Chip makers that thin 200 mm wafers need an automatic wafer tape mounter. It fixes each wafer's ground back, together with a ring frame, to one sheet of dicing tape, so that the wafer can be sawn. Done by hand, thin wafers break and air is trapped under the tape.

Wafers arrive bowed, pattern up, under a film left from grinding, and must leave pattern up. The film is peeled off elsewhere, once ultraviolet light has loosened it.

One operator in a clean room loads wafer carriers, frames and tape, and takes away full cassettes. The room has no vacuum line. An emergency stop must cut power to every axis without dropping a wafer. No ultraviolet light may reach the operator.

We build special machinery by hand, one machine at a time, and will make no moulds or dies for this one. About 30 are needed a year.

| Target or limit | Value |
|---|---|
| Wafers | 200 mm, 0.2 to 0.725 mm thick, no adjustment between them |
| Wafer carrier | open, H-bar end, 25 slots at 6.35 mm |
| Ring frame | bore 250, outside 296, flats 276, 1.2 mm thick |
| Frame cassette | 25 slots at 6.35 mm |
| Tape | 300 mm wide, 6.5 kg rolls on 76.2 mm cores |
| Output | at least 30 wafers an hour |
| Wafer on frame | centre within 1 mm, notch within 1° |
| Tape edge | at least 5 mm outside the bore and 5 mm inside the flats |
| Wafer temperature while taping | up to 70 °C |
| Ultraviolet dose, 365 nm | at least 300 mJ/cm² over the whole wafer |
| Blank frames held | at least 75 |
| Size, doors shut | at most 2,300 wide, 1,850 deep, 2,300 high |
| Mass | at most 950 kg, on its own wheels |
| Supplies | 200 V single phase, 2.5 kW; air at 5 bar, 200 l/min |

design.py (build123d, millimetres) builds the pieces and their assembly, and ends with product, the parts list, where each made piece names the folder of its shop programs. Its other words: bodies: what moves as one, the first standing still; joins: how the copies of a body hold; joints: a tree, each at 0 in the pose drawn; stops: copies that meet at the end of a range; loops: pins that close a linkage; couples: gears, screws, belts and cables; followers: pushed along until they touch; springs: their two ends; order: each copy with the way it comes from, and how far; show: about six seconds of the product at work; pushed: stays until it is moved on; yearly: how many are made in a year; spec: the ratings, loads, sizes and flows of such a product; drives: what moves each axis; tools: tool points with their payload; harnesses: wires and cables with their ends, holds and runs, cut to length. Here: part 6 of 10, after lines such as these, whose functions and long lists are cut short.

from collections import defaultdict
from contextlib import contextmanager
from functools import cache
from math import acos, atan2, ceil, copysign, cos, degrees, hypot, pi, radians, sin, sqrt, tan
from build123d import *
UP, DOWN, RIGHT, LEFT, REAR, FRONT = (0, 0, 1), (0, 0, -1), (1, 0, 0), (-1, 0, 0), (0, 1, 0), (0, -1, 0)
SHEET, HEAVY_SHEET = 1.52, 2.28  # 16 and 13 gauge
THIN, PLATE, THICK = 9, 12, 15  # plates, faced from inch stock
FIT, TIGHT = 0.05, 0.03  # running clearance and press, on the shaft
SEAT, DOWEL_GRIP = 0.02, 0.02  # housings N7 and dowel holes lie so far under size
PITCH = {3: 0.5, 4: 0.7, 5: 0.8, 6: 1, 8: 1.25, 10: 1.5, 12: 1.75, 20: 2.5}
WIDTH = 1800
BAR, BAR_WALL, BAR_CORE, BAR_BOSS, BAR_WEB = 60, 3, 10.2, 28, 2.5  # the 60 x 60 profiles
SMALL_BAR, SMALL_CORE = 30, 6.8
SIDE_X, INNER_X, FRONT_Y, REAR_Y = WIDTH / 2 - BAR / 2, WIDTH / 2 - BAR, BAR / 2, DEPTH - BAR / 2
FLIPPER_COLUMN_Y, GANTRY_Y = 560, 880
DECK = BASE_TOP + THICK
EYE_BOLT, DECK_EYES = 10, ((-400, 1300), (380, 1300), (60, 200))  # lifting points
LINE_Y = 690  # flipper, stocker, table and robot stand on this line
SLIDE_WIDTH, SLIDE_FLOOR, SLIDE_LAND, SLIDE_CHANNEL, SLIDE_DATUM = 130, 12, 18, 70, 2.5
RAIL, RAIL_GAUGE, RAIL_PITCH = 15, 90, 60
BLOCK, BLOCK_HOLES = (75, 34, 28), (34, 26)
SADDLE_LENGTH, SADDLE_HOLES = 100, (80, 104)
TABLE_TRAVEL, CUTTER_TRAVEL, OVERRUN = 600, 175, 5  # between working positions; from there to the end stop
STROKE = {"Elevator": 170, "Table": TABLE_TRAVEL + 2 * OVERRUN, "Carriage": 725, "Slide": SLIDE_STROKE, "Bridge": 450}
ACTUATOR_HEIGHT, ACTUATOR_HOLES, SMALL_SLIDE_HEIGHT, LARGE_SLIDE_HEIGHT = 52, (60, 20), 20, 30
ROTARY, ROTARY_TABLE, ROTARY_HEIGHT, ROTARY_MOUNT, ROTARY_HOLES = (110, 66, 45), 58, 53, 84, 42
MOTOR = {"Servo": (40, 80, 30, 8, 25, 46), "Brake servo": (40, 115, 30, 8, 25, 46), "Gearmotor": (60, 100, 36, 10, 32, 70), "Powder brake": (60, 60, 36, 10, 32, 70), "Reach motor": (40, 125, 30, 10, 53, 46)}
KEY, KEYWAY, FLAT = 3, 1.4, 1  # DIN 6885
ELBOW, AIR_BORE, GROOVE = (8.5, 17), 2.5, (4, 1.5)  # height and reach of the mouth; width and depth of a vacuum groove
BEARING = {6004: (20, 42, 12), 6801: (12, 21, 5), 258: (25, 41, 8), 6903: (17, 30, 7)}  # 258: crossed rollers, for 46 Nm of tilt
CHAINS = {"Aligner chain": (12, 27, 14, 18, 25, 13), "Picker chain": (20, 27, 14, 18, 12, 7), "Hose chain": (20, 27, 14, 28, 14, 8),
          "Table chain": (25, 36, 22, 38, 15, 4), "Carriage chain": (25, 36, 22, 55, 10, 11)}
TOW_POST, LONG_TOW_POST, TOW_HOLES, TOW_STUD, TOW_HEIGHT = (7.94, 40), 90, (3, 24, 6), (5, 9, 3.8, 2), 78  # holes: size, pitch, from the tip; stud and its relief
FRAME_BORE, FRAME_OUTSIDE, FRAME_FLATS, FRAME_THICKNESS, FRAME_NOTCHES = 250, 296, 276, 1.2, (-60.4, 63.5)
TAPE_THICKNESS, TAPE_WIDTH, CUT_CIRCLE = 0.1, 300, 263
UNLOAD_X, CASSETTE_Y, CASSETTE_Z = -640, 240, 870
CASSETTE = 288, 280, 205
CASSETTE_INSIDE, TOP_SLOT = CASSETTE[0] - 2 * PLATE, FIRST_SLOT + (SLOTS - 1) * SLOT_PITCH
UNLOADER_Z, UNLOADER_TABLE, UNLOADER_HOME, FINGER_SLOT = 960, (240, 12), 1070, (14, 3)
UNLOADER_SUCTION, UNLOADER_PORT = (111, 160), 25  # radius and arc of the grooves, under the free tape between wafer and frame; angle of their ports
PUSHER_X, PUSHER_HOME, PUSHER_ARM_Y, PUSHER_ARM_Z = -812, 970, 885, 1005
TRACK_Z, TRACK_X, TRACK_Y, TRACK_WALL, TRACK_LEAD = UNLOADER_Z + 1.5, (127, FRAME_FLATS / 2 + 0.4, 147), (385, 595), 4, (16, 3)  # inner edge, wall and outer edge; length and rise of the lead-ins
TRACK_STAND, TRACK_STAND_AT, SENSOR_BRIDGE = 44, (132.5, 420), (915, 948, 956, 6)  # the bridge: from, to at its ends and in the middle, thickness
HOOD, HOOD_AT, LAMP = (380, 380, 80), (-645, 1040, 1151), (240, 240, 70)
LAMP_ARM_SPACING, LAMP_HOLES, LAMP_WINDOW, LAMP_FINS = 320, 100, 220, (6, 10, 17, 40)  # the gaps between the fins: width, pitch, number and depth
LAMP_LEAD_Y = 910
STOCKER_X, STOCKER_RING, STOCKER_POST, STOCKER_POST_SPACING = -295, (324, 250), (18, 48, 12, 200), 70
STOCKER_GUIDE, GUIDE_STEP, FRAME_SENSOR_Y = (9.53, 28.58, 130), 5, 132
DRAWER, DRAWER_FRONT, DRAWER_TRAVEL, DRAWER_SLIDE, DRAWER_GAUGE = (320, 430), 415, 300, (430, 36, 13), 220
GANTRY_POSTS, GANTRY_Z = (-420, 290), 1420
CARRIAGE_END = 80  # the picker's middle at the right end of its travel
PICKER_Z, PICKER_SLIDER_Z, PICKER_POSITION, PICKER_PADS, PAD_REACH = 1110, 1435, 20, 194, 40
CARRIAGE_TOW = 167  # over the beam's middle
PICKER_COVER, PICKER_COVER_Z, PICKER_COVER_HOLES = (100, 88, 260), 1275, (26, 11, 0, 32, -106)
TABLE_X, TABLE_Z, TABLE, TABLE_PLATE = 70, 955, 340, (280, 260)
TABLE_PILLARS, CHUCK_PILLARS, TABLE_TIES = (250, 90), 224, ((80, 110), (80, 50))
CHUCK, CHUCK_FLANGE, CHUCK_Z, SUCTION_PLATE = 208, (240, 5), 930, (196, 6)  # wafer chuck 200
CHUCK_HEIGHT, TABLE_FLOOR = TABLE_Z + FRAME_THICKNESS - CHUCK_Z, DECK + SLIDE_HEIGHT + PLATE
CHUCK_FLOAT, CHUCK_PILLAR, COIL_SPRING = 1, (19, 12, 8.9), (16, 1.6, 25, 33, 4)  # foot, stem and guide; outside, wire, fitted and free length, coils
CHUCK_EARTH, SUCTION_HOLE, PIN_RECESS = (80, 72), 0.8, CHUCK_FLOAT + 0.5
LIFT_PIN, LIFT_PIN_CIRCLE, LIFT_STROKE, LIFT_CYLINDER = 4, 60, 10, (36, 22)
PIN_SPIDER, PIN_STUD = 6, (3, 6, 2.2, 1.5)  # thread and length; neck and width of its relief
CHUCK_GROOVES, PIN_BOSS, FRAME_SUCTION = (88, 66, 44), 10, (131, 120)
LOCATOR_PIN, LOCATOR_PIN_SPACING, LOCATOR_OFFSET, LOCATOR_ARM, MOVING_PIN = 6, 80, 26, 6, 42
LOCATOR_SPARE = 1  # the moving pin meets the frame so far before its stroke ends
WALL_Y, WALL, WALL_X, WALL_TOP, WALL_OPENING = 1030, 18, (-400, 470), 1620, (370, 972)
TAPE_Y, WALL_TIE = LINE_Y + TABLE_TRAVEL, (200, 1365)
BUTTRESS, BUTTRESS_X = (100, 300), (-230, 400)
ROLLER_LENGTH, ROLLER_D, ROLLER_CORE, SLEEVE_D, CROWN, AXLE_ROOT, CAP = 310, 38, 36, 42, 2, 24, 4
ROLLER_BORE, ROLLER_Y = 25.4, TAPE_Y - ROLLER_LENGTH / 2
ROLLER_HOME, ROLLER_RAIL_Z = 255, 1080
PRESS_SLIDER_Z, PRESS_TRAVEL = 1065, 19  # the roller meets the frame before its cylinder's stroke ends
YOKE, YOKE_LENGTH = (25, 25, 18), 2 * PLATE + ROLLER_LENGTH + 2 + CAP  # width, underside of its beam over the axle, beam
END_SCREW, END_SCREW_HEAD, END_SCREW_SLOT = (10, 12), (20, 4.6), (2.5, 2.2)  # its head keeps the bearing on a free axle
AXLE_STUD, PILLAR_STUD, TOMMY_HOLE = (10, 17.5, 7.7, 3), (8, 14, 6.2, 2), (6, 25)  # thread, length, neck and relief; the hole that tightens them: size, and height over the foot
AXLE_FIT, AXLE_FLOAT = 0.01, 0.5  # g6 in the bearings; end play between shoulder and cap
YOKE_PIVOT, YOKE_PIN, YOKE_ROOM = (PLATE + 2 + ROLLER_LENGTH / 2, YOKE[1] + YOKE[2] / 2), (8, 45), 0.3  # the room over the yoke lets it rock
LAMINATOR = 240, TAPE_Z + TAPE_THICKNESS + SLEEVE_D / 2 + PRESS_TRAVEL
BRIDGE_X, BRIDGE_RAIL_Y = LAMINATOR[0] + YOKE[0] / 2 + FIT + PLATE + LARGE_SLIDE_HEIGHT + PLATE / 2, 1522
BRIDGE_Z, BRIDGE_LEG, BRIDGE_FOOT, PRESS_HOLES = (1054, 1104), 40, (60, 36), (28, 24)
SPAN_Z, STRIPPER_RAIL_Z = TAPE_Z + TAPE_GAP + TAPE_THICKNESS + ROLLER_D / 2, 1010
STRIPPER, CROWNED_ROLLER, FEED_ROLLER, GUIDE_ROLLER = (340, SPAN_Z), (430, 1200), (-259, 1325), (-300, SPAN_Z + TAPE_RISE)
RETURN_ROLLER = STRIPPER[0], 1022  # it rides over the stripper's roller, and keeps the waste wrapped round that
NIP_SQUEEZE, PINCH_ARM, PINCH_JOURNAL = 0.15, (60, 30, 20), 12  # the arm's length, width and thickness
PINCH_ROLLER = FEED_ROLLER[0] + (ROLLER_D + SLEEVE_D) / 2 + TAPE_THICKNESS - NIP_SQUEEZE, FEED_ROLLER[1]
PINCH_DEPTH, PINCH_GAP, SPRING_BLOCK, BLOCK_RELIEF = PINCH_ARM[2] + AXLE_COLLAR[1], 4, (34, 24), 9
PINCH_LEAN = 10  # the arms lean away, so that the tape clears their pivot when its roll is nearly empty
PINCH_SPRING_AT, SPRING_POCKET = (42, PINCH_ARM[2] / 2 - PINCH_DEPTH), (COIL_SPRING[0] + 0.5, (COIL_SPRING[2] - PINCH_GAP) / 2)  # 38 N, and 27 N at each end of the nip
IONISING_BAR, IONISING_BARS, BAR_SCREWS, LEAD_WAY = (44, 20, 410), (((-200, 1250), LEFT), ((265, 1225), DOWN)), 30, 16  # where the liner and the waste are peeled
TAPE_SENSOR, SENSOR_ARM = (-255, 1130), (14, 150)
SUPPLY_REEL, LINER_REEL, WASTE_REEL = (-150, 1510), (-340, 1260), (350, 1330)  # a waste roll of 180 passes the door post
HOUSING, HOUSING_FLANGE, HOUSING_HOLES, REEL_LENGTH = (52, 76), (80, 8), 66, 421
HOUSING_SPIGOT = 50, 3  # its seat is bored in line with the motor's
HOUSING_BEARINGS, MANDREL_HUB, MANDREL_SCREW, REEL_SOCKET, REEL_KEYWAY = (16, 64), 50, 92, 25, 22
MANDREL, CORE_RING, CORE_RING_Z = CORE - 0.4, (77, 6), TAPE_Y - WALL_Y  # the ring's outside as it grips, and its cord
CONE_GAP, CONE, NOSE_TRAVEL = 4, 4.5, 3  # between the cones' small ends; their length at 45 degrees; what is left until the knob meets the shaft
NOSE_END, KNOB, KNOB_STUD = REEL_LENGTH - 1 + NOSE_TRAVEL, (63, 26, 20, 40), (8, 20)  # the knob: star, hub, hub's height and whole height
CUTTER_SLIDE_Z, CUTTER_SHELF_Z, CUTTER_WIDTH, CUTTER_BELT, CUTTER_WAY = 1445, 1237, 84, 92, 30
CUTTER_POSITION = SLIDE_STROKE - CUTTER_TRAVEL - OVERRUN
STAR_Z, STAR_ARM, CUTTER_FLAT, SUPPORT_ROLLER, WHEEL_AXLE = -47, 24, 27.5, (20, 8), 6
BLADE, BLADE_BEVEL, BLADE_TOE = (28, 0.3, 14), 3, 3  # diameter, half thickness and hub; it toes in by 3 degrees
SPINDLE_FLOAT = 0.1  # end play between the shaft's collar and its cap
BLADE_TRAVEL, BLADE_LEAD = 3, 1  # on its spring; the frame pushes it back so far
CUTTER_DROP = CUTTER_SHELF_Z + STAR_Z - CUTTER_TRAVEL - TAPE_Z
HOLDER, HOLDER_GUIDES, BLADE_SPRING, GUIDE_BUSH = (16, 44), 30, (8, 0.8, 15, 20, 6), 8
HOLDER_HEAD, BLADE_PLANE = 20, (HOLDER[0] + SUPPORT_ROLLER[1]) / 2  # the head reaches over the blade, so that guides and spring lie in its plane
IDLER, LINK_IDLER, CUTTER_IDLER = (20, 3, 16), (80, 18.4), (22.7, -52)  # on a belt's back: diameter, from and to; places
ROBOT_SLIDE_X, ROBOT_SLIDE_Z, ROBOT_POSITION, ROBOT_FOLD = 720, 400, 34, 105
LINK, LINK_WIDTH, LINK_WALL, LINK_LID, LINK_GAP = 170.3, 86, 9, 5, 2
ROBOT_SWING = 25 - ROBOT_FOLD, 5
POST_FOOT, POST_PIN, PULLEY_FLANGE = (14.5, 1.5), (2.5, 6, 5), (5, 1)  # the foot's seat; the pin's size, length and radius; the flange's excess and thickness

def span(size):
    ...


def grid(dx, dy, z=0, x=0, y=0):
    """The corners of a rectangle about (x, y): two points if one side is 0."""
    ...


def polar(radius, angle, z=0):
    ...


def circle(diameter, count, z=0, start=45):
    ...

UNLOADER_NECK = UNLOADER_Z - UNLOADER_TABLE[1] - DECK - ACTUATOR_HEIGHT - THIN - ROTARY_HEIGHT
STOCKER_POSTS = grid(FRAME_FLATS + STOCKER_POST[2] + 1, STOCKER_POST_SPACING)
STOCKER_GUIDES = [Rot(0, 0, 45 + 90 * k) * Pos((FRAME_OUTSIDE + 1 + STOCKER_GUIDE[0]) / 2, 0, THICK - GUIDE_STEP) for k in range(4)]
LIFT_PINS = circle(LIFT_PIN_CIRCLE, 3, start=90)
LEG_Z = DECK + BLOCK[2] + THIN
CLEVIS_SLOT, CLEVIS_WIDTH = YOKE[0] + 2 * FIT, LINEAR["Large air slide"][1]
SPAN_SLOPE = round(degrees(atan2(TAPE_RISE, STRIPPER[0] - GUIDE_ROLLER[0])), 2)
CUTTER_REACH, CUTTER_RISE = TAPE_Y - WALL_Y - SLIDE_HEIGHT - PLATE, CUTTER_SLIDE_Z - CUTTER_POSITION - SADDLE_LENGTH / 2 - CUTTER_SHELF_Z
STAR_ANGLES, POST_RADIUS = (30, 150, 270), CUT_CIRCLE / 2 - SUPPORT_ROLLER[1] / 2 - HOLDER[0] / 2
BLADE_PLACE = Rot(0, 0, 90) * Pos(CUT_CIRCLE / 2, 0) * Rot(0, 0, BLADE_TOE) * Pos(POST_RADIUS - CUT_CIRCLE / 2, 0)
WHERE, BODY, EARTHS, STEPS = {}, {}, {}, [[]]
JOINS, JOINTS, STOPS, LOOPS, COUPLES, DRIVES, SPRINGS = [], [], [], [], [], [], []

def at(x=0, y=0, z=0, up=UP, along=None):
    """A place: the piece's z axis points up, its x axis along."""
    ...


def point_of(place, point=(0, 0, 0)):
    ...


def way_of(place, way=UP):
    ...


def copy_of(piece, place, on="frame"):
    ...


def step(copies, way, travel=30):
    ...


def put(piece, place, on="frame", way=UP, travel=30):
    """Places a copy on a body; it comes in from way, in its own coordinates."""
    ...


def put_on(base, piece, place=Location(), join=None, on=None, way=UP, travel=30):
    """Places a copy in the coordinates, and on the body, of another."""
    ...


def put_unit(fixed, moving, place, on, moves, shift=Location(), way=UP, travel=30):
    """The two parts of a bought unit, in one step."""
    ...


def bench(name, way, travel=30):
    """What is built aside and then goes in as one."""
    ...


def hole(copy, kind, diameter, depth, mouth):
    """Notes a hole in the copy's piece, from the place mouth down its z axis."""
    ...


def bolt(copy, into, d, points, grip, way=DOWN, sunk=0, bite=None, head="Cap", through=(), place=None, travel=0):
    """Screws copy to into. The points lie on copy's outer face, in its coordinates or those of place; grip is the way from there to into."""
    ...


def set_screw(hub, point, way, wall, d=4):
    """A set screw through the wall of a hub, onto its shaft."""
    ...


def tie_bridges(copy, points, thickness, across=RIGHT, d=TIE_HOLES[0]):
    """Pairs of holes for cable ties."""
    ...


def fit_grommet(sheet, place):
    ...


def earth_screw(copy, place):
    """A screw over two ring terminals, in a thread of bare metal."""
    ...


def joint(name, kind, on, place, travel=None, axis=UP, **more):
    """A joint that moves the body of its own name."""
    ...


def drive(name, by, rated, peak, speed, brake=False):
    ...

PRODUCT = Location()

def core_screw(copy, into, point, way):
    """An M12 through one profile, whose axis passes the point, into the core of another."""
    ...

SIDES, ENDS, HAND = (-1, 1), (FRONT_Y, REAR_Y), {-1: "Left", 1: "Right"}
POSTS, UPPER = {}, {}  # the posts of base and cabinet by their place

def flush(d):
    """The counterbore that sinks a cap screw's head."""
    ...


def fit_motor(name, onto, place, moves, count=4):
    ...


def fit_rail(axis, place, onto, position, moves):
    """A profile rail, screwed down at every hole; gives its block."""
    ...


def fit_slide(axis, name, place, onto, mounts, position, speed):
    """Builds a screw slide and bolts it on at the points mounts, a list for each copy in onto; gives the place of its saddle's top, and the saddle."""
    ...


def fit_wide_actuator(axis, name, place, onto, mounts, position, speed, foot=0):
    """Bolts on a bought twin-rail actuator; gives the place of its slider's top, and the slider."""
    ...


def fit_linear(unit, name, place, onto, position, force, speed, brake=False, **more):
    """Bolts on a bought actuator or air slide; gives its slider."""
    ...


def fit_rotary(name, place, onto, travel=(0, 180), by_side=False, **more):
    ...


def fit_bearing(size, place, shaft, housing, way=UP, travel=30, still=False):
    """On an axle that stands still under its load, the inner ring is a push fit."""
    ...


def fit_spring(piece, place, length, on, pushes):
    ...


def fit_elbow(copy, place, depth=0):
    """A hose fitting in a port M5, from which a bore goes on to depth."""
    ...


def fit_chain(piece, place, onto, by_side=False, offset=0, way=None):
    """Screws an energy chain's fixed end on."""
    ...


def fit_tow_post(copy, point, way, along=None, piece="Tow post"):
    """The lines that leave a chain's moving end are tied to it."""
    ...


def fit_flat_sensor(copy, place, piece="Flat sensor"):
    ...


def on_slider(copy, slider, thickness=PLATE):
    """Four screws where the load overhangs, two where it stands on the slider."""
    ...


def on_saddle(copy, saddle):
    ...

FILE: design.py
def build_unloader():
    slider = fit_linear("Unloader actuator", "unloader", at(UNLOAD_X, UNLOADER_HOME, DECK, UP, FRONT), "Left deck-1", UNLOADER_HOME - LINE_Y, 120, 300)
    carrier = put_on(slider, "Unloader plate")
    on_slider(carrier, slider, THIN)
    rotor = fit_rotary("unloader turn", WHERE[carrier] * Pos(0, 0, THIN), carrier)
    fit_chain("Hose chain", at(UNLOAD_X + 50, LINE_Y - 170, DECK, UP, REAR), "Left deck-1")
    fit_tow_post("Rotary cylinder case-1", (UNLOAD_X + ROTARY[1] / 2, LINE_Y, DECK + TOW_HEIGHT), RIGHT)
    neck = put_on(rotor, "Unloader neck")
    with bench("unloader table", UP):
        table = put_on(neck, "Unloader table", Pos(0, 0, UNLOADER_NECK))
        for angle in (UNLOADER_PORT, UNLOADER_PORT + 180):
            fit_elbow(table, Rot(0, 0, angle) * at(UNLOADER_SUCTION[0], 0, 0, DOWN, LEFT), UNLOADER_TABLE[1] - GROOVE[1])
    bolt(table, rotor, 5, grid(0, ROTARY_HOLES, UNLOADER_TABLE[1]), UNLOADER_NECK + UNLOADER_TABLE[1], sunk=7, bite=6, through=[neck])
    ready = {"flipper lift": -150, "elevator": round(TRACK_Z - CASSETTE_Z - TOP_SLOT, 1)}
    slider = fit_linear("Pusher cylinder", "pusher", at(PUSHER_X, PUSHER_HOME, DECK, UP, FRONT), "Left deck-1", 0, 100, 200, after=ready)
    with bench("pusher post", UP):
        foot = put_on(slider, "Pusher foot")
        post = put_on(foot, "Pusher post", at(0, THICK / 2, THIN, FRONT), way=REAR)
        bolt(foot, post, 5, grid(26, 0), THIN, UP, flush(5))
    on_slider(foot, slider, THIN)
    tie_bridges(post, [(35, 90, THICK)], THICK)
    fit_chain("Hose chain", at(PUSHER_X + 36, PUSHER_HOME + 170, DECK, UP, FRONT), "Left deck-1")
    fit_tow_post(post, (PUSHER_X + THICK / 2, PUSHER_HOME, DECK + TOW_HEIGHT), RIGHT)
    arm = put("Pusher arm", at(PUSHER_X, PUSHER_ARM_Y, PUSHER_ARM_Z, FRONT), "pusher")
    bolt(arm, post, 5, grid(0, 16, PLATE), PLATE, sunk=flush(5))
    slider = fit_linear("Small air slide", "pusher finger", WHERE[arm] * at(UNLOAD_X - PUSHER_X, 15, PLATE, UP, FRONT), arm, 0, 35, 50)
    bolt(put_on(slider, "Pusher finger"), slider, 3, grid(16, 0, 6), 6, bite=4)


def build_frame_track():
    (x, y), (low, ends, middle, thickness) = TRACK_STAND_AT, SENSOR_BRIDGE
    with bench("sensor bridge", FRONT):
        bridge = put("Sensor bridge", at(UNLOAD_X, y - TRACK_STAND / 2, 0, FRONT))
        # They see the cassette's side, a frame in the second slot under the track, and a frame that stands out
        for piece, u, z in (("Flat sensor", PLATE / 2 - CASSETTE[0] / 2, ends - 7), ("Flat sensor", -40, middle - 7), ("Side sensor", 30, middle - 7)):
            fit_flat_sensor(bridge, Pos(u, z, thickness), piece)
    for side, stand in zip(SIDES, ("Track stand-1", "Track stand-2")):
        bolt(bridge, stand, 4, [(side * x, low + 8, thickness)], thickness)
        rail = put("Track rail", at(UNLOAD_X, sum(TRACK_Y) / 2, TRACK_Z, UP, (side, 0, 0)))
        bolt(rail, stand, 4, grid(0, 26, TRACK_Z, UNLOAD_X + side * x, y), PLATE, sunk=flush(4), place=PRODUCT)


def build_gantry():
    posts = [put("Gantry post", Pos(x, GANTRY_Y, DECK)) for x in GANTRY_POSTS]
    beam, column = put("Gantry beam", at(-INNER_X, GANTRY_Y, GANTRY_Z, RIGHT), way=REAR), UPPER[-SIDE_X, GANTRY_Y]
    for post, x in zip(posts, GANTRY_POSTS):
        bolt("Main deck-1", post, 12, [(x, GANTRY_Y, 0)], THICK, UP, bite=22)
        core_screw(beam, post, (x, GANTRY_Y, GANTRY_Z), DOWN)
    core_screw(column, beam, (-SIDE_X, GANTRY_Y, GANTRY_Z), RIGHT)


def build_lamps():
    x, y, z = HOOD_AT
    beam_z = z + SMALL_BAR + BAR / 2
    with bench("lamp hood", REAR, 80):
        hood = put("Lamp hood", at(x, y, z, DOWN))
        fit_grommet(hood, Pos(x, LAMP_LEAD_Y, z))
        arms = [put("Lamp arm", at(x + u, y - HOOD[1] / 2 - 2, z + SMALL_BAR / 2, REAR), way=FRONT) for u in span(LAMP_ARM_SPACING)]
        beam = put("Lamp beam", at(-INNER_X, GANTRY_Y, beam_z, RIGHT, UP), way=RIGHT)
        for arm, u in zip(arms, span(LAMP_ARM_SPACING)):
            bolt(hood, arm, 5, grid(0, 300, SHEET, u), SHEET, head="Button")
            bolt(beam, arm, 8, [(x + u, GANTRY_Y, beam_z + BAR / 2)], BAR, sunk=9, bite=18, place=PRODUCT)
        bolt(hood, put_on(hood, "Ultraviolet lamp", Pos(0, 0, SHEET)), 4, [*grid(0, 2 * LAMP_HOLES, x=-LAMP_HOLES), (LAMP_HOLES, 0, 0)], SHEET, UP, head="Button")
    for post, u, way in ((UPPER[-SIDE_X, GANTRY_Y], -WIDTH / 2, RIGHT), ("Gantry post-1", GANTRY_POSTS[0] + BAR / 2, LEFT)):
        bolt(post, beam, 8, [(u, GANTRY_Y, beam_z + v) for v in span(SMALL_BAR)], BAR, way, 9, 18, place=PRODUCT)
        JOINS.append([put("Beam connector", at(u + way[0] * BAR, GANTRY_Y - SMALL_BAR / 2, beam_z, FRONT, way)), beam, "clamp"])


def build_stocker():
    runners = []
    for x in span(DRAWER_GAUGE):
        track, runner = put_unit("Drawer slide track", "Drawer slide runner", at(STOCKER_X + x, DRAWER_FRONT, DECK, UP, REAR), "frame", "stocker")
        bolt(track, "Main deck-1", 4, grid(DRAWER_SLIDE[0] - 80, 0, 5, DRAWER_SLIDE[0] / 2), 5, sunk=3, head="Button")
        runners.append(runner)
    fit_flat_sensor("Main deck-1", Pos(STOCKER_X, LINE_Y + FRAME_SENSOR_Y, THICK))  # it looks up at the lowest frame
    with bench("stocker", UP):
        drawer = put("Drawer plate", Pos(STOCKER_X, LINE_Y, DECK + DRAWER_SLIDE[2]), "stocker")
        for point in STOCKER_POSTS:
            bolt(drawer, put_on(drawer, "Stocker post", Pos(0, 0, THIN) * Pos(*point)), 6, [point], THIN, UP)
        with bench("stocker ring", UP, STOCKER_POST[3]):
            ring = put_on(drawer, "Stocker ring", Pos(0, 0, THIN + STOCKER_POST[1]))
            for place in STOCKER_GUIDES:
                guide = put_on(ring, "Stocker guide", place)
                bolt(ring, guide, 5, [(0, 0, GUIDE_STEP - THICK)], THICK - GUIDE_STEP, UP, place=WHERE[guide])
        for x, y, _ in STOCKER_POSTS:
            hole(ring, "reamed", STOCKER_POST[2], THICK, WHERE[ring] * Pos(x, y, THICK))
        for x, y, _ in STOCKER_POSTS[::3]:
            rim = round(sqrt(STOCKER_RING[0] ** 2 / 4 - y ** 2)) + 1
            set_screw(ring, (copysign(rim, x), y, THICK / 2), (-copysign(1, x), 0, 0), rim - abs(x) - (STOCKER_POST[2] - FIT) / 2)
        handle = put_on(drawer, "Drawer handle", Pos(0, DRAWER_FRONT + 15 - LINE_Y, THIN))
        bolt(drawer, handle, 5, grid(100, 0, -THIN), THIN, UP, place=WHERE[handle])
    for copy, thickness in ((drawer, THIN), (ring, THICK)):
        hole(copy, "clear", 8, thickness, WHERE[copy] * Pos(0, FRAME_SENSOR_Y, thickness))
    for runner in runners:
        bolt(drawer, runner, 4, grid(260, 0, DRAWER_SLIDE[2] + THIN, 160), THIN, place=WHERE[runner])
    joint("stocker", "slide", "frame", WHERE[drawer], (0, DRAWER_TRAVEL), FRONT, holds_by=[track, runner])
    STOPS.extend({"joint": "stocker", "at": end, "between": [runner, track]} for end in (0, DRAWER_TRAVEL))


def build_picker():
    fit_chain("Carriage chain", at(STOCKER_X + 285, GANTRY_Y - 12, GANTRY_Z + BAR / 2, UP, LEFT), "Gantry beam-1", offset=-10)
    place = at(CARRIAGE_END + SADDLE_LENGTH / 2, GANTRY_Y - BAR / 2, GANTRY_Z, FRONT, LEFT)
    top, saddle = fit_wide_actuator("Carriage", "frame carriage", place, "Gantry beam-1", [(x, 0, 0) for x in (20, 280, 540, 800)], CARRIAGE_END - STOCKER_X, 400)
    back = put("Picker back", top, "frame carriage")
    on_saddle(back, saddle)
    slider = fit_linear("Picker actuator", "picker", top * at(0, GANTRY_Z - PICKER_SLIDER_Z - PICKER_POSITION, PLATE, UP, REAR), back, PICKER_POSITION, 200, 200, True)
    fit_chain("Picker chain", top * at(51, 240, PLATE, UP, FRONT), back)
    fit_tow_post(back, point_of(top, (0, -CARRIAGE_TOW, 0)), REAR, piece="Long tow post")
    with bench("picker", FRONT):
        hanger = put_on(slider, "Picker hanger")
        spider = put("Picker plate", Pos(STOCKER_X, LINE_Y, PICKER_Z), "picker", DOWN)
        bolt(spider, hanger, 5, grid(0, 44, PLATE / 2, PICKER_SLIDER_Z - PICKER_Z), THIN, LEFT, flush(5), place=WHERE[hanger])
        for point in grid(PICKER_PADS, PICKER_PADS):
            put_on(spider, "Suction stem", Pos(*point), travel=55)
            hole(spider, "tapped", 10, THIN, WHERE[spider] * Pos(*point) * Pos(0, 0, THIN))
    on_slider(hanger, slider)
    fit_tow_post(hanger, (STOCKER_X - 35, LINE_Y + 32, PICKER_Z + 220), LEFT, UP)
    cover = put_on(back, "Picker cover", at(-SLIDE_WIDTH / 2 - SHEET, GANTRY_Z - PICKER_COVER_Z, PICKER_COVER[1], DOWN), way=DOWN)
    bolt(cover, back, 4, grid(0, 200, PICKER_COVER[1] - PLATE / 2), SHEET, RIGHT, head="Button")


def build_table():
    place = at(TABLE_X, TAPE_Y + OVERRUN + SADDLE_LENGTH / 2, DECK, UP, FRONT)
    _, saddle = fit_wide_actuator("Table", "table", place, "Main deck-1", grid(560, RAIL_GAUGE, x=300), TABLE_TRAVEL + OVERRUN, 400)
    with bench("table plate", UP):
        floor = put("Table plate", Pos(TABLE_X, LINE_Y, TABLE_FLOOR - PLATE), "table")
        insulators = [put_on(floor, "Chuck pillar", Pos(*point)) for point in circle(CHUCK_PILLARS, 3, PLATE, 90)]
        for copy in insulators:
            bolt(floor, copy, 5, [(0, 0, -PLATE)], PLATE, UP, flush(5), 10, place=WHERE[copy])
    on_saddle(floor, saddle)
    tie_bridges(floor, [(*spot, PLATE) for spot in TABLE_TIES], PLATE)
    fit_chain("Table chain", at(TABLE_X + TABLE_PLATE[0] / 2 + 20, LINE_Y, DECK, UP, REAR), "Main deck-1")
    fit_tow_post(floor, (TABLE_X + TABLE_PLATE[0] / 2, LINE_Y + 110, TABLE_FLOOR - PLATE / 2), RIGHT)
    case, rod = put_unit("Lift cylinder case", "Lift cylinder rod", WHERE[floor] * Pos(0, 0, PLATE), "table", "lift pins")
    bolt(case, floor, 3, circle(36, 2, LIFT_CYLINDER[1]), LIFT_CYLINDER[1], sunk=8)
    spider = put_on(rod, "Pin spider", Pos(0, 0, LIFT_CYLINDER[1] + 2))
    bolt(spider, rod, 4, [(0, 0, PIN_SPIDER)], PIN_SPIDER)
    for x, y, _ in LIFT_PINS:
        hole(spider, "tapped", PIN_STUD[0], PIN_SPIDER, WHERE[put_on(spider, "Lift pin", Pos(x, y, PIN_SPIDER))])
    joint("lift pins", "slide", "table", WHERE[rod], (0, LIFT_STROKE))
    STOPS.extend({"joint": "lift pins", "at": end, "between": [rod, case]} for end in (0, LIFT_STROKE))
    drive("lift pins", (case, rod), 100, 100, 30)
    for copy in insulators:
        fit_spring("Coil spring", WHERE[copy] * Pos(0, 0, CHUCK_Z - TABLE_FLOOR - COIL_SPRING[2]), COIL_SPRING[2], "table", "chuck")
    with bench("chuck", UP):
        chuck = put("Chuck body", Pos(TABLE_X, LINE_Y, CHUCK_Z), "chuck")
        earth_screw(chuck, WHERE[chuck] * at(*CHUCK_EARTH, 0, DOWN))
        put_on(chuck, "Suction plate", Pos(0, 0, CHUCK_HEIGHT - SUCTION_PLATE[1]), "glue")
        put_on(chuck, "Chuck heater", at(up=DOWN), "glue")
        fit_elbow(chuck, at(CHUCK_GROOVES[-1], up=DOWN), CHUCK_HEIGHT - SUCTION_PLATE[1] - GROOVE[1])
        for x, y, _ in LIFT_PINS:
            hole(chuck, "clear", LIFT_PIN + 1, CHUCK_HEIGHT, WHERE[chuck] * Pos(x, y, CHUCK_HEIGHT))
    for copy, point in zip(insulators, circle(CHUCK_PILLARS, 3, CHUCK_FLANGE[1], 90)):
        mouth = WHERE[chuck] * Pos(*point)
        hole(copy, "tapped", 5, 11, mouth)
        stop = put("Stop screw", mouth, "table", travel=12)
    joint("chuck", "slide", "table", WHERE[chuck], (0, CHUCK_FLOAT), DOWN)
    STOPS.extend({"joint": "chuck", "at": end, "between": [chuck, other]} for end, other in ((0, stop), (CHUCK_FLOAT, copy)))
    pillars = [put_on(floor, "Table pillar", Pos(*point)) for point in grid(*TABLE_PILLARS, PLATE)]
    with bench("frame table", UP):
        table = put("Frame table", Pos(TABLE_X, LINE_Y, TABLE_Z - THICK), "table")
        for y in span(2 * FRAME_SUCTION[0]):
            fit_elbow(table, at(0, y, up=DOWN), THICK - GROOVE[1])
        edge = (FRAME_FLATS + LOCATOR_PIN) / 2
        for point in (*grid(LOCATOR_PIN_SPACING, 0, y=edge), (-edge, 0, 0)):  # three points locate the frame
            hole(table, "reamed", LOCATOR_PIN - DOWEL_GRIP, THICK, WHERE[put_on(table, "Fixed pin", Pos(*point), "press")] * Pos(0, 0, THICK))
        slant = WHERE[table] * Rot(0, 0, -45) * at((FRAME_OUTSIDE + LOCATOR_PIN) / 2 - LOCATOR_SPARE, LOCATOR_OFFSET, 0, DOWN)
        slider = fit_linear("Small air slide", "locator", slant, table, LOCATOR_SPARE, 35, 30)
        with bench("locator arm", DOWN, 45):
            arm = put_on(slider, "Locator arm")
            pin = put_on(arm, "Moving pin", at(0, LOCATOR_OFFSET, LOCATOR_ARM, DOWN), "press")
            hole(arm, "reamed", LOCATOR_PIN, LOCATOR_ARM, WHERE[pin] * Pos(0, 0, LOCATOR_ARM))
        bolt(arm, slider, 3, grid(16, 0, LOCATOR_ARM), LOCATOR_ARM, bite=4)
    for copy, point in zip(pillars, grid(*TABLE_PILLARS, THICK)):
        bolt(table, floor, 8, [point], TABLE_Z - TABLE_FLOOR, sunk=11, bite=11, through=[copy])


def on_wall(spot, y=WALL_Y):
    return at(spot[0], y, spot[1], REAR)


def fit_roller(name, spot, axle_piece, tube_piece, on):
    """An axle with its roller on two bearings; gives the axle."""
    axle = put(axle_piece, on_wall(spot, ROLLER_Y), on)
    with bench(f"{name} tube", REAR, ROLLER_LENGTH + 5):
        tube = put_on(axle, tube_piece, on=name)
        for z, way in ((0, DOWN), (ROLLER_LENGTH - AXLE_FLOAT - BEARING[6903][2], UP)):
            fit_bearing(6903, WHERE[axle] * Pos(0, 0, z), axle, tube, way, still=True)
        if tube_piece == "Laminating core":
            put_on(tube, "Laminating sleeve", join="glue", travel=ROLLER_LENGTH + 5)
    joint(name, "hinge", on, WHERE[axle])
    return axle


def cap_axle(axle):
    hole(axle, "tapped", END_SCREW[0], END_SCREW[1] + 2 * PITCH[END_SCREW[0]], WHERE[put_on(axle, "End screw", Pos(0, 0, ROLLER_LENGTH))])


def fit_idler(name, spot, axle_piece, tube_piece, onto):
    with bench(name, REAR):
        axle = fit_roller(name, spot, axle_piece, tube_piece, BODY[onto])
        cap_axle(axle)
    return axle


def fit_guide_screw(into, place):
    """A shoulder screw, on which another piece turns or slides."""
    name = put_on(into, "Guide screw", place, travel=40)
    hole(into, "tapped", 5, 11, WHERE[name])
    return name


def fit_spindle(name, piece, place, onto):
    with bench(f"{name} spindle", way_of(place), 60):
        housing, shaft = put("Spindle housing", place, BODY[onto]), copy_of(piece, place, name)
        for z, way in zip(HOUSING_BEARINGS, (DOWN, UP)):
            fit_bearing(6004, place * Pos(0, 0, z), shaft, housing, way)
        step([shaft], way_of(place, DOWN), REEL_LENGTH + 5)
    hole(onto, "counterbore", HOUSING_SPIGOT[0], HOUSING_SPIGOT[1] + 0.5, place)
    bolt(housing, onto, 5, circle(HOUSING_HOLES, 3, HOUSING_FLANGE[1], 90), HOUSING_FLANGE[1])
    return shaft


def fit_buttress(deck, place):
    buttress = put("Buttress", place, way=REAR)
    bolt(buttress, deck, 8, [(BUTTRESS[0] - 13, 20, 0)], 20, FRONT)
    return buttress


BUTTRESS_SCREWS = 70, 270


def build_tape_wall():
    wall = put("Tape wall", at(0, WALL_Y, 0, FRONT), way=REAR)
    bolt("Main deck-1", wall, 8, [(x, WALL_Y - WALL / 2, 0) for x in (-370, 280)], THICK, UP, 9, 16)
    for x in BUTTRESS_X:
        hole(wall, "tapped", EYE_BOLT, 20, Pos(x, WALL_Y - WALL / 2, WALL_TOP))
        buttress = fit_buttress("Main deck-1", at(x, WALL_Y - WALL, DECK, LEFT, FRONT))
        bolt(wall, buttress, 6, [(x, DECK + z, 0) for z in BUTTRESS_SCREWS], WALL, UP, flush(6))


def build_laminator():
    wall, stroke, face, middle = "Tape wall-1", STROKE["Bridge"], WALL_Y + ACTUATOR_HEIGHT, sum(BRIDGE_Z) / 2
    slider = fit_linear("Roller actuator", "roller carriage", on_wall((ROLLER_HOME - stroke, ROLLER_RAIL_Z)), wall, stroke, 120, 100)
    block = fit_rail("Bridge", Pos(BRIDGE_X - stroke - SADDLE_LENGTH / 2, BRIDGE_RAIL_Y, DECK), "Main deck-1", stroke + SADDLE_LENGTH / 2, "roller carriage")
    with bench("roller bridge", REAR):
        bridge = put("Roller bridge", at(BRIDGE_X - PLATE / 2, TAPE_Y, PRESS_SLIDER_Z, RIGHT), "roller carriage")
        carrier = put_on(slider, "Press plate", Rot(0, 0, 180), way=DOWN)
        bolt(carrier, bridge, 5, [(BRIDGE_X, face, middle + z) for z in span(32)], THIN, REAR, flush(5), 12, place=PRODUCT)
        leg = put("Bridge leg", at(BRIDGE_X, BRIDGE_RAIL_Y - PLATE / 2, LEG_Z, REAR, UP), "roller carriage")
        bolt(leg, bridge, 5, grid(32, 0, PLATE, middle - LEG_Z), PLATE, sunk=flush(5), bite=9)
        foot = put_on(block, "Bridge foot", Pos(0, 0, BLOCK[2]), way=DOWN)
        bolt(foot, leg, 5, grid(24, 0), THIN, UP, flush(5))
        press = fit_linear("Large air slide", "roller press", at(BRIDGE_X - PLATE / 2, TAPE_Y, PRESS_SLIDER_Z, LEFT, DOWN), bridge, 0, 150, 50, True)
    on_slider(carrier, slider, THIN)
    bolt(foot, block, 4, grid(*BLOCK_HOLES, THIN)[::3], THIN, sunk=flush(4))
    fit_tow_post(carrier, (ROLLER_HOME + 30, face, ROLLER_RAIL_Z + 49), FRONT)
    fit_chain("Hose chain", at(ROLLER_HOME + 200, WALL_Y + CHAINS["Hose chain"][1] / 2, ROLLER_RAIL_Z + 100, DOWN, LEFT), wall, by_side=True, way=LEFT)
    with bench("laminating roller", LEFT):
        axle = fit_roller("laminating roller", LAMINATOR, "Laminating axle", "Laminating core", "roller yoke")
        cap = put_on(axle, "Spindle cap", at(0, 0, ROLLER_LENGTH + CAP, DOWN), way=DOWN)
        yoke = put("Roller yoke", at(LAMINATOR[0], TAPE_Y - YOKE_PIVOT[0], LAMINATOR[1], RIGHT), "roller yoke", REAR, 50)
        bolt(yoke, axle, 8, [(0, 0, 0)], PLATE, RIGHT)
        bolt(yoke, axle, 6, [(YOKE_LENGTH, 0, 0)], PLATE + CAP, LEFT, through=[cap])
        hanger = put("Yoke hanger", at(LAMINATOR[0] + CLEVIS_SLOT / 2, TAPE_Y, LAMINATOR[1], RIGHT), "roller press", REAR)
        pin = put_on(hanger, "Yoke pin", Pos(0, YOKE_PIVOT[1], (PLATE - CLEVIS_SLOT - THIN - YOKE_PIN[1]) / 2), "press", travel=50)
        hole(hanger, "reamed", YOKE_PIN[0] - DOWEL_GRIP, PLATE + CLEVIS_SLOT + THIN, WHERE[hanger] * Pos(0, YOKE_PIVOT[1], PLATE))
        hole(yoke, "reamed", YOKE_PIN[0] + TIGHT, YOKE[0], WHERE[yoke] * Pos(*YOKE_PIVOT, YOKE[0] / 2))
    bolt(hanger, press, 5, grid(*PRESS_HOLES, PLATE + CLEVIS_SLOT + THIN)[::3], PLATE + CLEVIS_SLOT + THIN, sunk=CLEVIS_SLOT + THIN, place=WHERE[press])
    tilt = round(degrees(2 * YOKE_ROOM / CLEVIS_WIDTH), 2)
    joint("roller yoke", "hinge", "roller press", WHERE[yoke] * Pos(*YOKE_PIVOT), (-tilt, tilt), holds_by="load")  # it rocks until it meets the roof of the clevis


def fit_reel(name, spot, piece, hub, motor):
    """A spindle through the wall, with a mandrel or the feed roller behind it and a motor or brake before it; gives the shaft and what it carries."""
    shaft = fit_spindle(name, "Reel shaft", on_wall(spot), "Tape wall-1")
    barrel = put_on(shaft, piece, travel=350)
    set_screw(barrel, (hub / 2, 0, MANDREL_SCREW), LEFT, (hub - BEARING[6004][0] + FIT) / 2 + FLAT, 6)
    unit = fit_motor(motor, "Tape wall-1", on_wall(spot) * at(0, 0, -WALL, DOWN), name, 2)
    joint(name, "hinge", "frame", on_wall(spot))  # the supply reel turns against its brake, which is no drive
    if motor == "Gearmotor":
        drive(name, unit, 2, 3, 180)
    return shaft, barrel

def build_tape_unit():
    wall, stroke, face = "Tape wall-1", STROKE["Bridge"], WALL_Y + ACTUATOR_HEIGHT
    stripper = fit_linear("Roller actuator", "stripper", on_wall((STRIPPER[0] - stroke, STRIPPER_RAIL_Z)), wall, stroke, 120, 100, after={"roller carriage": -stroke})
    with bench("stripper carriage", RIGHT):
        carrier = put_on(stripper, "Stripper plate")
        for name, spot, piece in (("stripper roller", STRIPPER, "Guide roller"), ("return roller", RETURN_ROLLER, "Return roller")):
            bolt(carrier, fit_idler(name, spot, "Stripper axle", piece, carrier), 8, [(spot[0], face, spot[1])], PLATE, REAR, flush(8), place=PRODUCT)
    on_slider(carrier, stripper)
    for name, spot, piece in (("guide roller", GUIDE_ROLLER, "Guide roller"), ("crowned roller", CROWNED_ROLLER, "Crowned roller")):
        fit_idler(name, spot, "Guide axle", piece, wall)
        hole(wall, "tapped", AXLE_STUD[0], WALL, on_wall(spot))
    for name, spot, motor in (("supply reel", SUPPLY_REEL, "Powder brake"), ("liner reel", LINER_REEL, "Gearmotor"), ("waste reel", WASTE_REEL, "Gearmotor")):
        shaft, _ = fit_reel(name, spot, "Mandrel", MANDREL_HUB, motor)
        for piece, z in (("Core ring", CORE_RING_Z), ("Mandrel nose", 0)):
            put_on(shaft, piece, Pos(0, 0, z), travel=NOSE_END + 5 - CORE_RING_Z)
        knob = put_on(shaft, "Star knob", Pos(0, 0, NOSE_END))
        hole(shaft, "tapped", KNOB_STUD[0], KNOB_STUD[1] + 2, WHERE[knob] * Pos(0, 0, -NOSE_TRAVEL))
    for (x, z), toward in IONISING_BARS:
        bar = put("Ionising bar", at(x, WALL_Y, z, REAR, toward))
        bolt(wall, bar, 5, grid(BAR_SCREWS, 0, -WALL), WALL, UP, bite=7, place=WHERE[bar])
        hole(wall, "clear", LEAD_WAY, WALL, WHERE[bar])
    with bench("tape sensor", REAR):  # it sees the tape's end, or a break
        arm = put("Sensor arm", at(TAPE_SENSOR[0] + PLATE / 2, WALL_Y, TAPE_SENSOR[1], LEFT, REAR))
        fit_flat_sensor(arm, at(SENSOR_ARM[1] - 10, 0, PLATE, UP, LEFT))
    bolt(wall, arm, 6, [(*TAPE_SENSOR, WALL)], WALL)


def build_tape_feed():
    wall, (length, width, thickness), (rise, out) = "Tape wall-1", PINCH_ARM, PINCH_SPRING_AT
    feed = fit_reel("feed roller", FEED_ROLLER, "Feed roller", ROLLER_D, "Gearmotor")[1]
    up, aside, _ = polar(length, PINCH_LEAN)
    pivot = at(PINCH_ROLLER[0] + aside, ROLLER_Y, PINCH_ROLLER[1] + up, REAR, (-aside, 0, -up))
    spindle = put("Guide axle", pivot)
    hole(wall, "tapped", AXLE_STUD[0], WALL, pivot * Pos(0, 0, WALL_Y - ROLLER_Y))
    with bench("pinch roller", REAR, ROLLER_LENGTH + PINCH_DEPTH + 5):
        axle = fit_roller("pinch roller", PINCH_ROLLER, "Pinch axle", "Laminating core", "pinch arm")
        arms = [put("Pinch arm", pivot, "pinch arm", DOWN)]
        JOINS.append([axle, arms[0], "press"])
    arms.append(put("Pinch arm", pivot * at(0, 0, ROLLER_LENGTH - 2 * FIT, DOWN), "outer pinch arm", DOWN))
    cap_axle(spindle)
    seats = [(WHERE[arm] * at(rise, side * width / 2, out, (0, side, 0))) for arm, side in zip(arms, SIDES)]
    for arm, seat in zip(arms, seats):
        hole(arm, "reamed", BEARING[6903][0] + TIGHT, thickness, WHERE[arm] * Pos(0, 0, thickness))
        hole(arm, "reamed", PINCH_JOURNAL, PINCH_DEPTH, WHERE[arm] * Pos(length, 0, 0))
        hole(arm, "counterbore", *SPRING_POCKET, seat)
        fit_spring("Coil spring", seat * Pos(0, 0, -SPRING_POCKET[1]), COIL_SPRING[2], BODY[arm], "frame")
    block = put("Spring block", pivot * at(rise, -(width + SPRING_BLOCK[0]) / 2 - PINCH_GAP, WALL_Y - ROLLER_Y, UP, REAR), way=LEFT)
    bolt(wall, block, 6, grid(18, 0, -WALL), WALL, UP, place=WHERE[block])
    for seat in seats:
        hole(block, "counterbore", *SPRING_POCKET, seat * at(0, 0, PINCH_GAP, DOWN))
    opening = round(degrees(PINCH_GAP / (rise + SPRING_BLOCK[1] / 2)), 1)
    joint("pinch arm", "hinge", "frame", pivot, (0, opening), DOWN)  # it is pulled open by hand for threading
    STOPS.append({"joint": "pinch arm", "at": opening, "between": [arms[0], block]})
    joint("outer pinch arm", "hinge", "frame", WHERE[arms[1]])
    LOOPS.append({"between": ["outer pinch arm", "pinch arm"], "at": point_of(WHERE[arms[1]], (length, 0, -PLATE / 2)), "axis": REAR})
    COUPLES.append({"follows": "pinch roller", "drive": "feed roller", "between": ["Laminating sleeve-2", feed], "friction": True})


def build_tape():
    edge = at(0, TAPE_Y + TAPE_WIDTH / 2, 0, FRONT)
    put("Liner roll", edge * Pos(*LINER_REEL), way=DOWN, travel=360)
    web = copy_of("Tape web", edge, "tape span")
    for copy in (copy_of("Supply roll", edge * Pos(*SUPPLY_REEL)), web, copy_of("Waste roll", edge * Pos(*WASTE_REEL))):
        STEPS[-1].append({"put": [copy], "in_place": "threaded"})
    joint("tape span", "hinge", "frame", edge * Pos(*STRIPPER), (0, SPAN_SLOPE), flexes=web)


def fit_wheel(name, piece, post, drop):
    """A roller or the blade on a shoulder screw, on the outer face of its post."""
    seat = WHERE[post] * at(HOLDER[0] / 2, 0, drop, RIGHT)
    put(piece, seat, name)
    put("Axle screw", seat, BODY[post])
    hole(post, "tapped", 5, 11, seat)
    joint(name, "hinge", BODY[post], seat)


def fit_belt(piece, place, on):
    """The slack belt is worked over the pulleys' flanges, and its idler then draws it taut."""
    belt = copy_of(piece, place, on)
    STEPS[-1].append({"put": [belt], "in_place": "threaded"})
    return belt


def fit_tensioner(name, onto, place):
    hub, _ = put_unit("Idler hub", "Idler ring", WHERE[onto] * place, BODY[onto], name)
    bolt(hub, onto, 4, [(0, 0, IDLER[2] + 1)], IDLER[2] + 1, sunk=7)
    joint(name, "hinge", BODY[onto], WHERE[hub])


def build_cutter():
    place = at(TABLE_X, WALL_Y, CUTTER_SLIDE_Z, REAR, DOWN)
    top, saddle = fit_slide("Cutter", "cutter lift", place, ["Tape wall-1"], [[(x, 0) for x in (20, 145, 270)]], CUTTER_POSITION, 150)
    axis = Pos(TABLE_X, TAPE_Y, CUTTER_SHELF_Z)
    with bench("cutter", REAR):
        shelf, cheeks = put("Cutter shelf", axis * Pos(0, 0, -PLATE), "cutter lift"), []
        shaft = fit_spindle("cutter", "Cutter shaft", axis, shelf)
        bolt(put_on(shaft, "Spindle cap", Pos(0, 0, HOUSING[1] + SPINDLE_FLOAT)), shaft, 6, [(0, 0, CAP)], CAP)
        unit = fit_motor("Gearmotor", shelf, axis * Pos(0, -CUTTER_BELT), "cutter motor")
        for x in span(CUTTER_WIDTH - 8):
            cheeks.append(put("Cutter cheek", axis * at(x, -CUTTER_REACH, 0, RIGHT), "cutter lift", REAR))
            bolt(shelf, cheeks[-1], 5, grid(0, 100, 0, x, 75 - CUTTER_REACH), PLATE, UP, flush(5))
        back = put("Cutter back", top, "cutter lift", DOWN)
        for cheek in cheeks:
            bolt(back, cheek, 5, grid(0, 110, 0, -PLATE, 90), PLATE, RIGHT, flush(5), place=WHERE[cheek])
        small = put_on(unit[1], "Motor pulley", Pos(0, 0, -MOTOR["Gearmotor"][4]), "press", way=DOWN)
        big = put_on(shaft, "Cutter pulley", Pos(0, 0, STAR_Z + PLATE), way=DOWN)
        belt = fit_belt("Cutter belt", axis * Pos(0, 0, STAR_Z + PLATE + 8), "cutter lift")
        fit_tensioner("cutter idler", shelf, at(*CUTTER_IDLER, 0, DOWN))
        with bench("cutter star", DOWN):
            star = put_on(shaft, "Cutter star", Pos(0, 0, STAR_Z))
            for k, angle in enumerate(STAR_ANGLES, 1):
                post = put_on(star, "Roller post", Rot(0, 0, angle) * at(POST_RADIUS, up=DOWN))
                bolt(star, post, 5, [(0, 0, -PLATE)], PLATE, UP, flush(5), place=WHERE[post])
                fit_wheel(f"support roller {k}", "Support roller", post, CUTTER_DROP - TAPE_THICKNESS - SUPPORT_ROLLER[0] / 2)
        bolt(star, big, 4, circle(42, 2), PLATE, UP, flush(4))
        bolt(put_on(star, "Spindle cap", at(up=DOWN)), shaft, 6, [(0, 0, CAP)], CAP + 0.5)  # the pulley's flat carries the torque
        seat = WHERE[star] * BLADE_PLACE * at(up=DOWN)
        for y in span(HOLDER_GUIDES):
            mouth = seat * Pos(BLADE_PLANE, y)
            hole(star, "reamed", GUIDE_BUSH, PLATE, mouth)
            JOINS.append([put("Guide bush", mouth * Pos(0, 0, -PLATE), "cutter"), star, "press"])
        fit_spring("Blade spring", seat * Pos(BLADE_PLANE, 0), BLADE_SPRING[2], "cutter", "blade holder")
        holder = put("Blade holder", seat * Pos(0, 0, BLADE_TRAVEL), "blade holder")
        for y in span(HOLDER_GUIDES):
            guide = fit_guide_screw(holder, at(BLADE_PLANE, y, 0, DOWN))
        fit_wheel("blade", "Disc blade", holder, CUTTER_DROP - BLADE_TRAVEL - BLADE[0] / 2 + BLADE_LEAD)
    on_saddle(back, saddle)
    joint("cutter", "hinge", "cutter lift", axis, (0, 370))
    joint("cutter motor", "hinge", "cutter lift", WHERE[unit[1]])
    joint("blade holder", "slide", "cutter", seat, (0, BLADE_TRAVEL), DOWN)
    STOPS.extend({"joint": "blade holder", "at": end, "between": [copy, star]} for end, copy in ((0, guide), (BLADE_TRAVEL, holder)))
    COUPLES.append({"follows": "cutter motor", "drive": "cutter", "between": [small, big], "belt": belt})
    drive("cutter", unit, 4, 6, 90)


def fit_lid(link, piece, height, driving=False):
    lid = put_on(link, piece, Pos(0, 0, height))
    bolt(lid, link, 3, grid(LINK - 60, LINK_WIDTH - LINK_WALL, LINK_LID, LINK / 2)[::1 if driving else 3], LINK_LID, sunk=3.2)
    return lid


def fit_link_pulley(link, floor, rise, name, post_piece, pulley_piece, ratio):
    """The post at a link's far end, and the pulley that turns on it."""
    place, (diameter, length, radius) = WHERE[link] * Pos(LINK, 0, floor) * Rot(0, 0, ratio * ROBOT_FOLD), POST_PIN
    key = place * Pos(-radius, 0, -POST_FOOT[1])
    hole(link, "counterbore", *POST_FOOT, place)
    post = copy_of(post_piece, place, BODY[link])
    if post_piece == "Elbow post":  # it holds the hand's heading
        hole(link, "reamed", diameter - DOWEL_GRIP, floor - POST_FOOT[1], key)
        hole(post, "clear", diameter + FIT, length / 2, key * at(up=DOWN))
        JOINS.append([put("Post pin", key * Pos(0, 0, -length / 2 - 0.5), BODY[link]), link, "press"])
    step([post], UP)
    bolt(link, post, 5, [(LINK, 0, 0)], floor - POST_FOOT[1], UP, 3, 6.5, "Button")
    with bench(f"{name} pulley", UP, 60):
        pulley = put_on(post, pulley_piece, Pos(0, 0, 2), on=name)
        for z, way in ((0, DOWN), (rise - floor - 2 - BEARING[6801][2], UP)):
            fit_bearing(6801, WHERE[pulley] * Pos(0, 0, z), post, pulley, way)
    joint(name, "hinge", BODY[link], WHERE[post], sorted(ratio * end for end in ROBOT_SWING))
    return post, pulley


def fit_link_belt(name, link, place):
    belt = fit_belt("Link belt", WHERE[link] * place * Pos(0, 0, 4), BODY[link])
    fit_tensioner(name, link, place * Pos(*LINK_IDLER))
    return belt
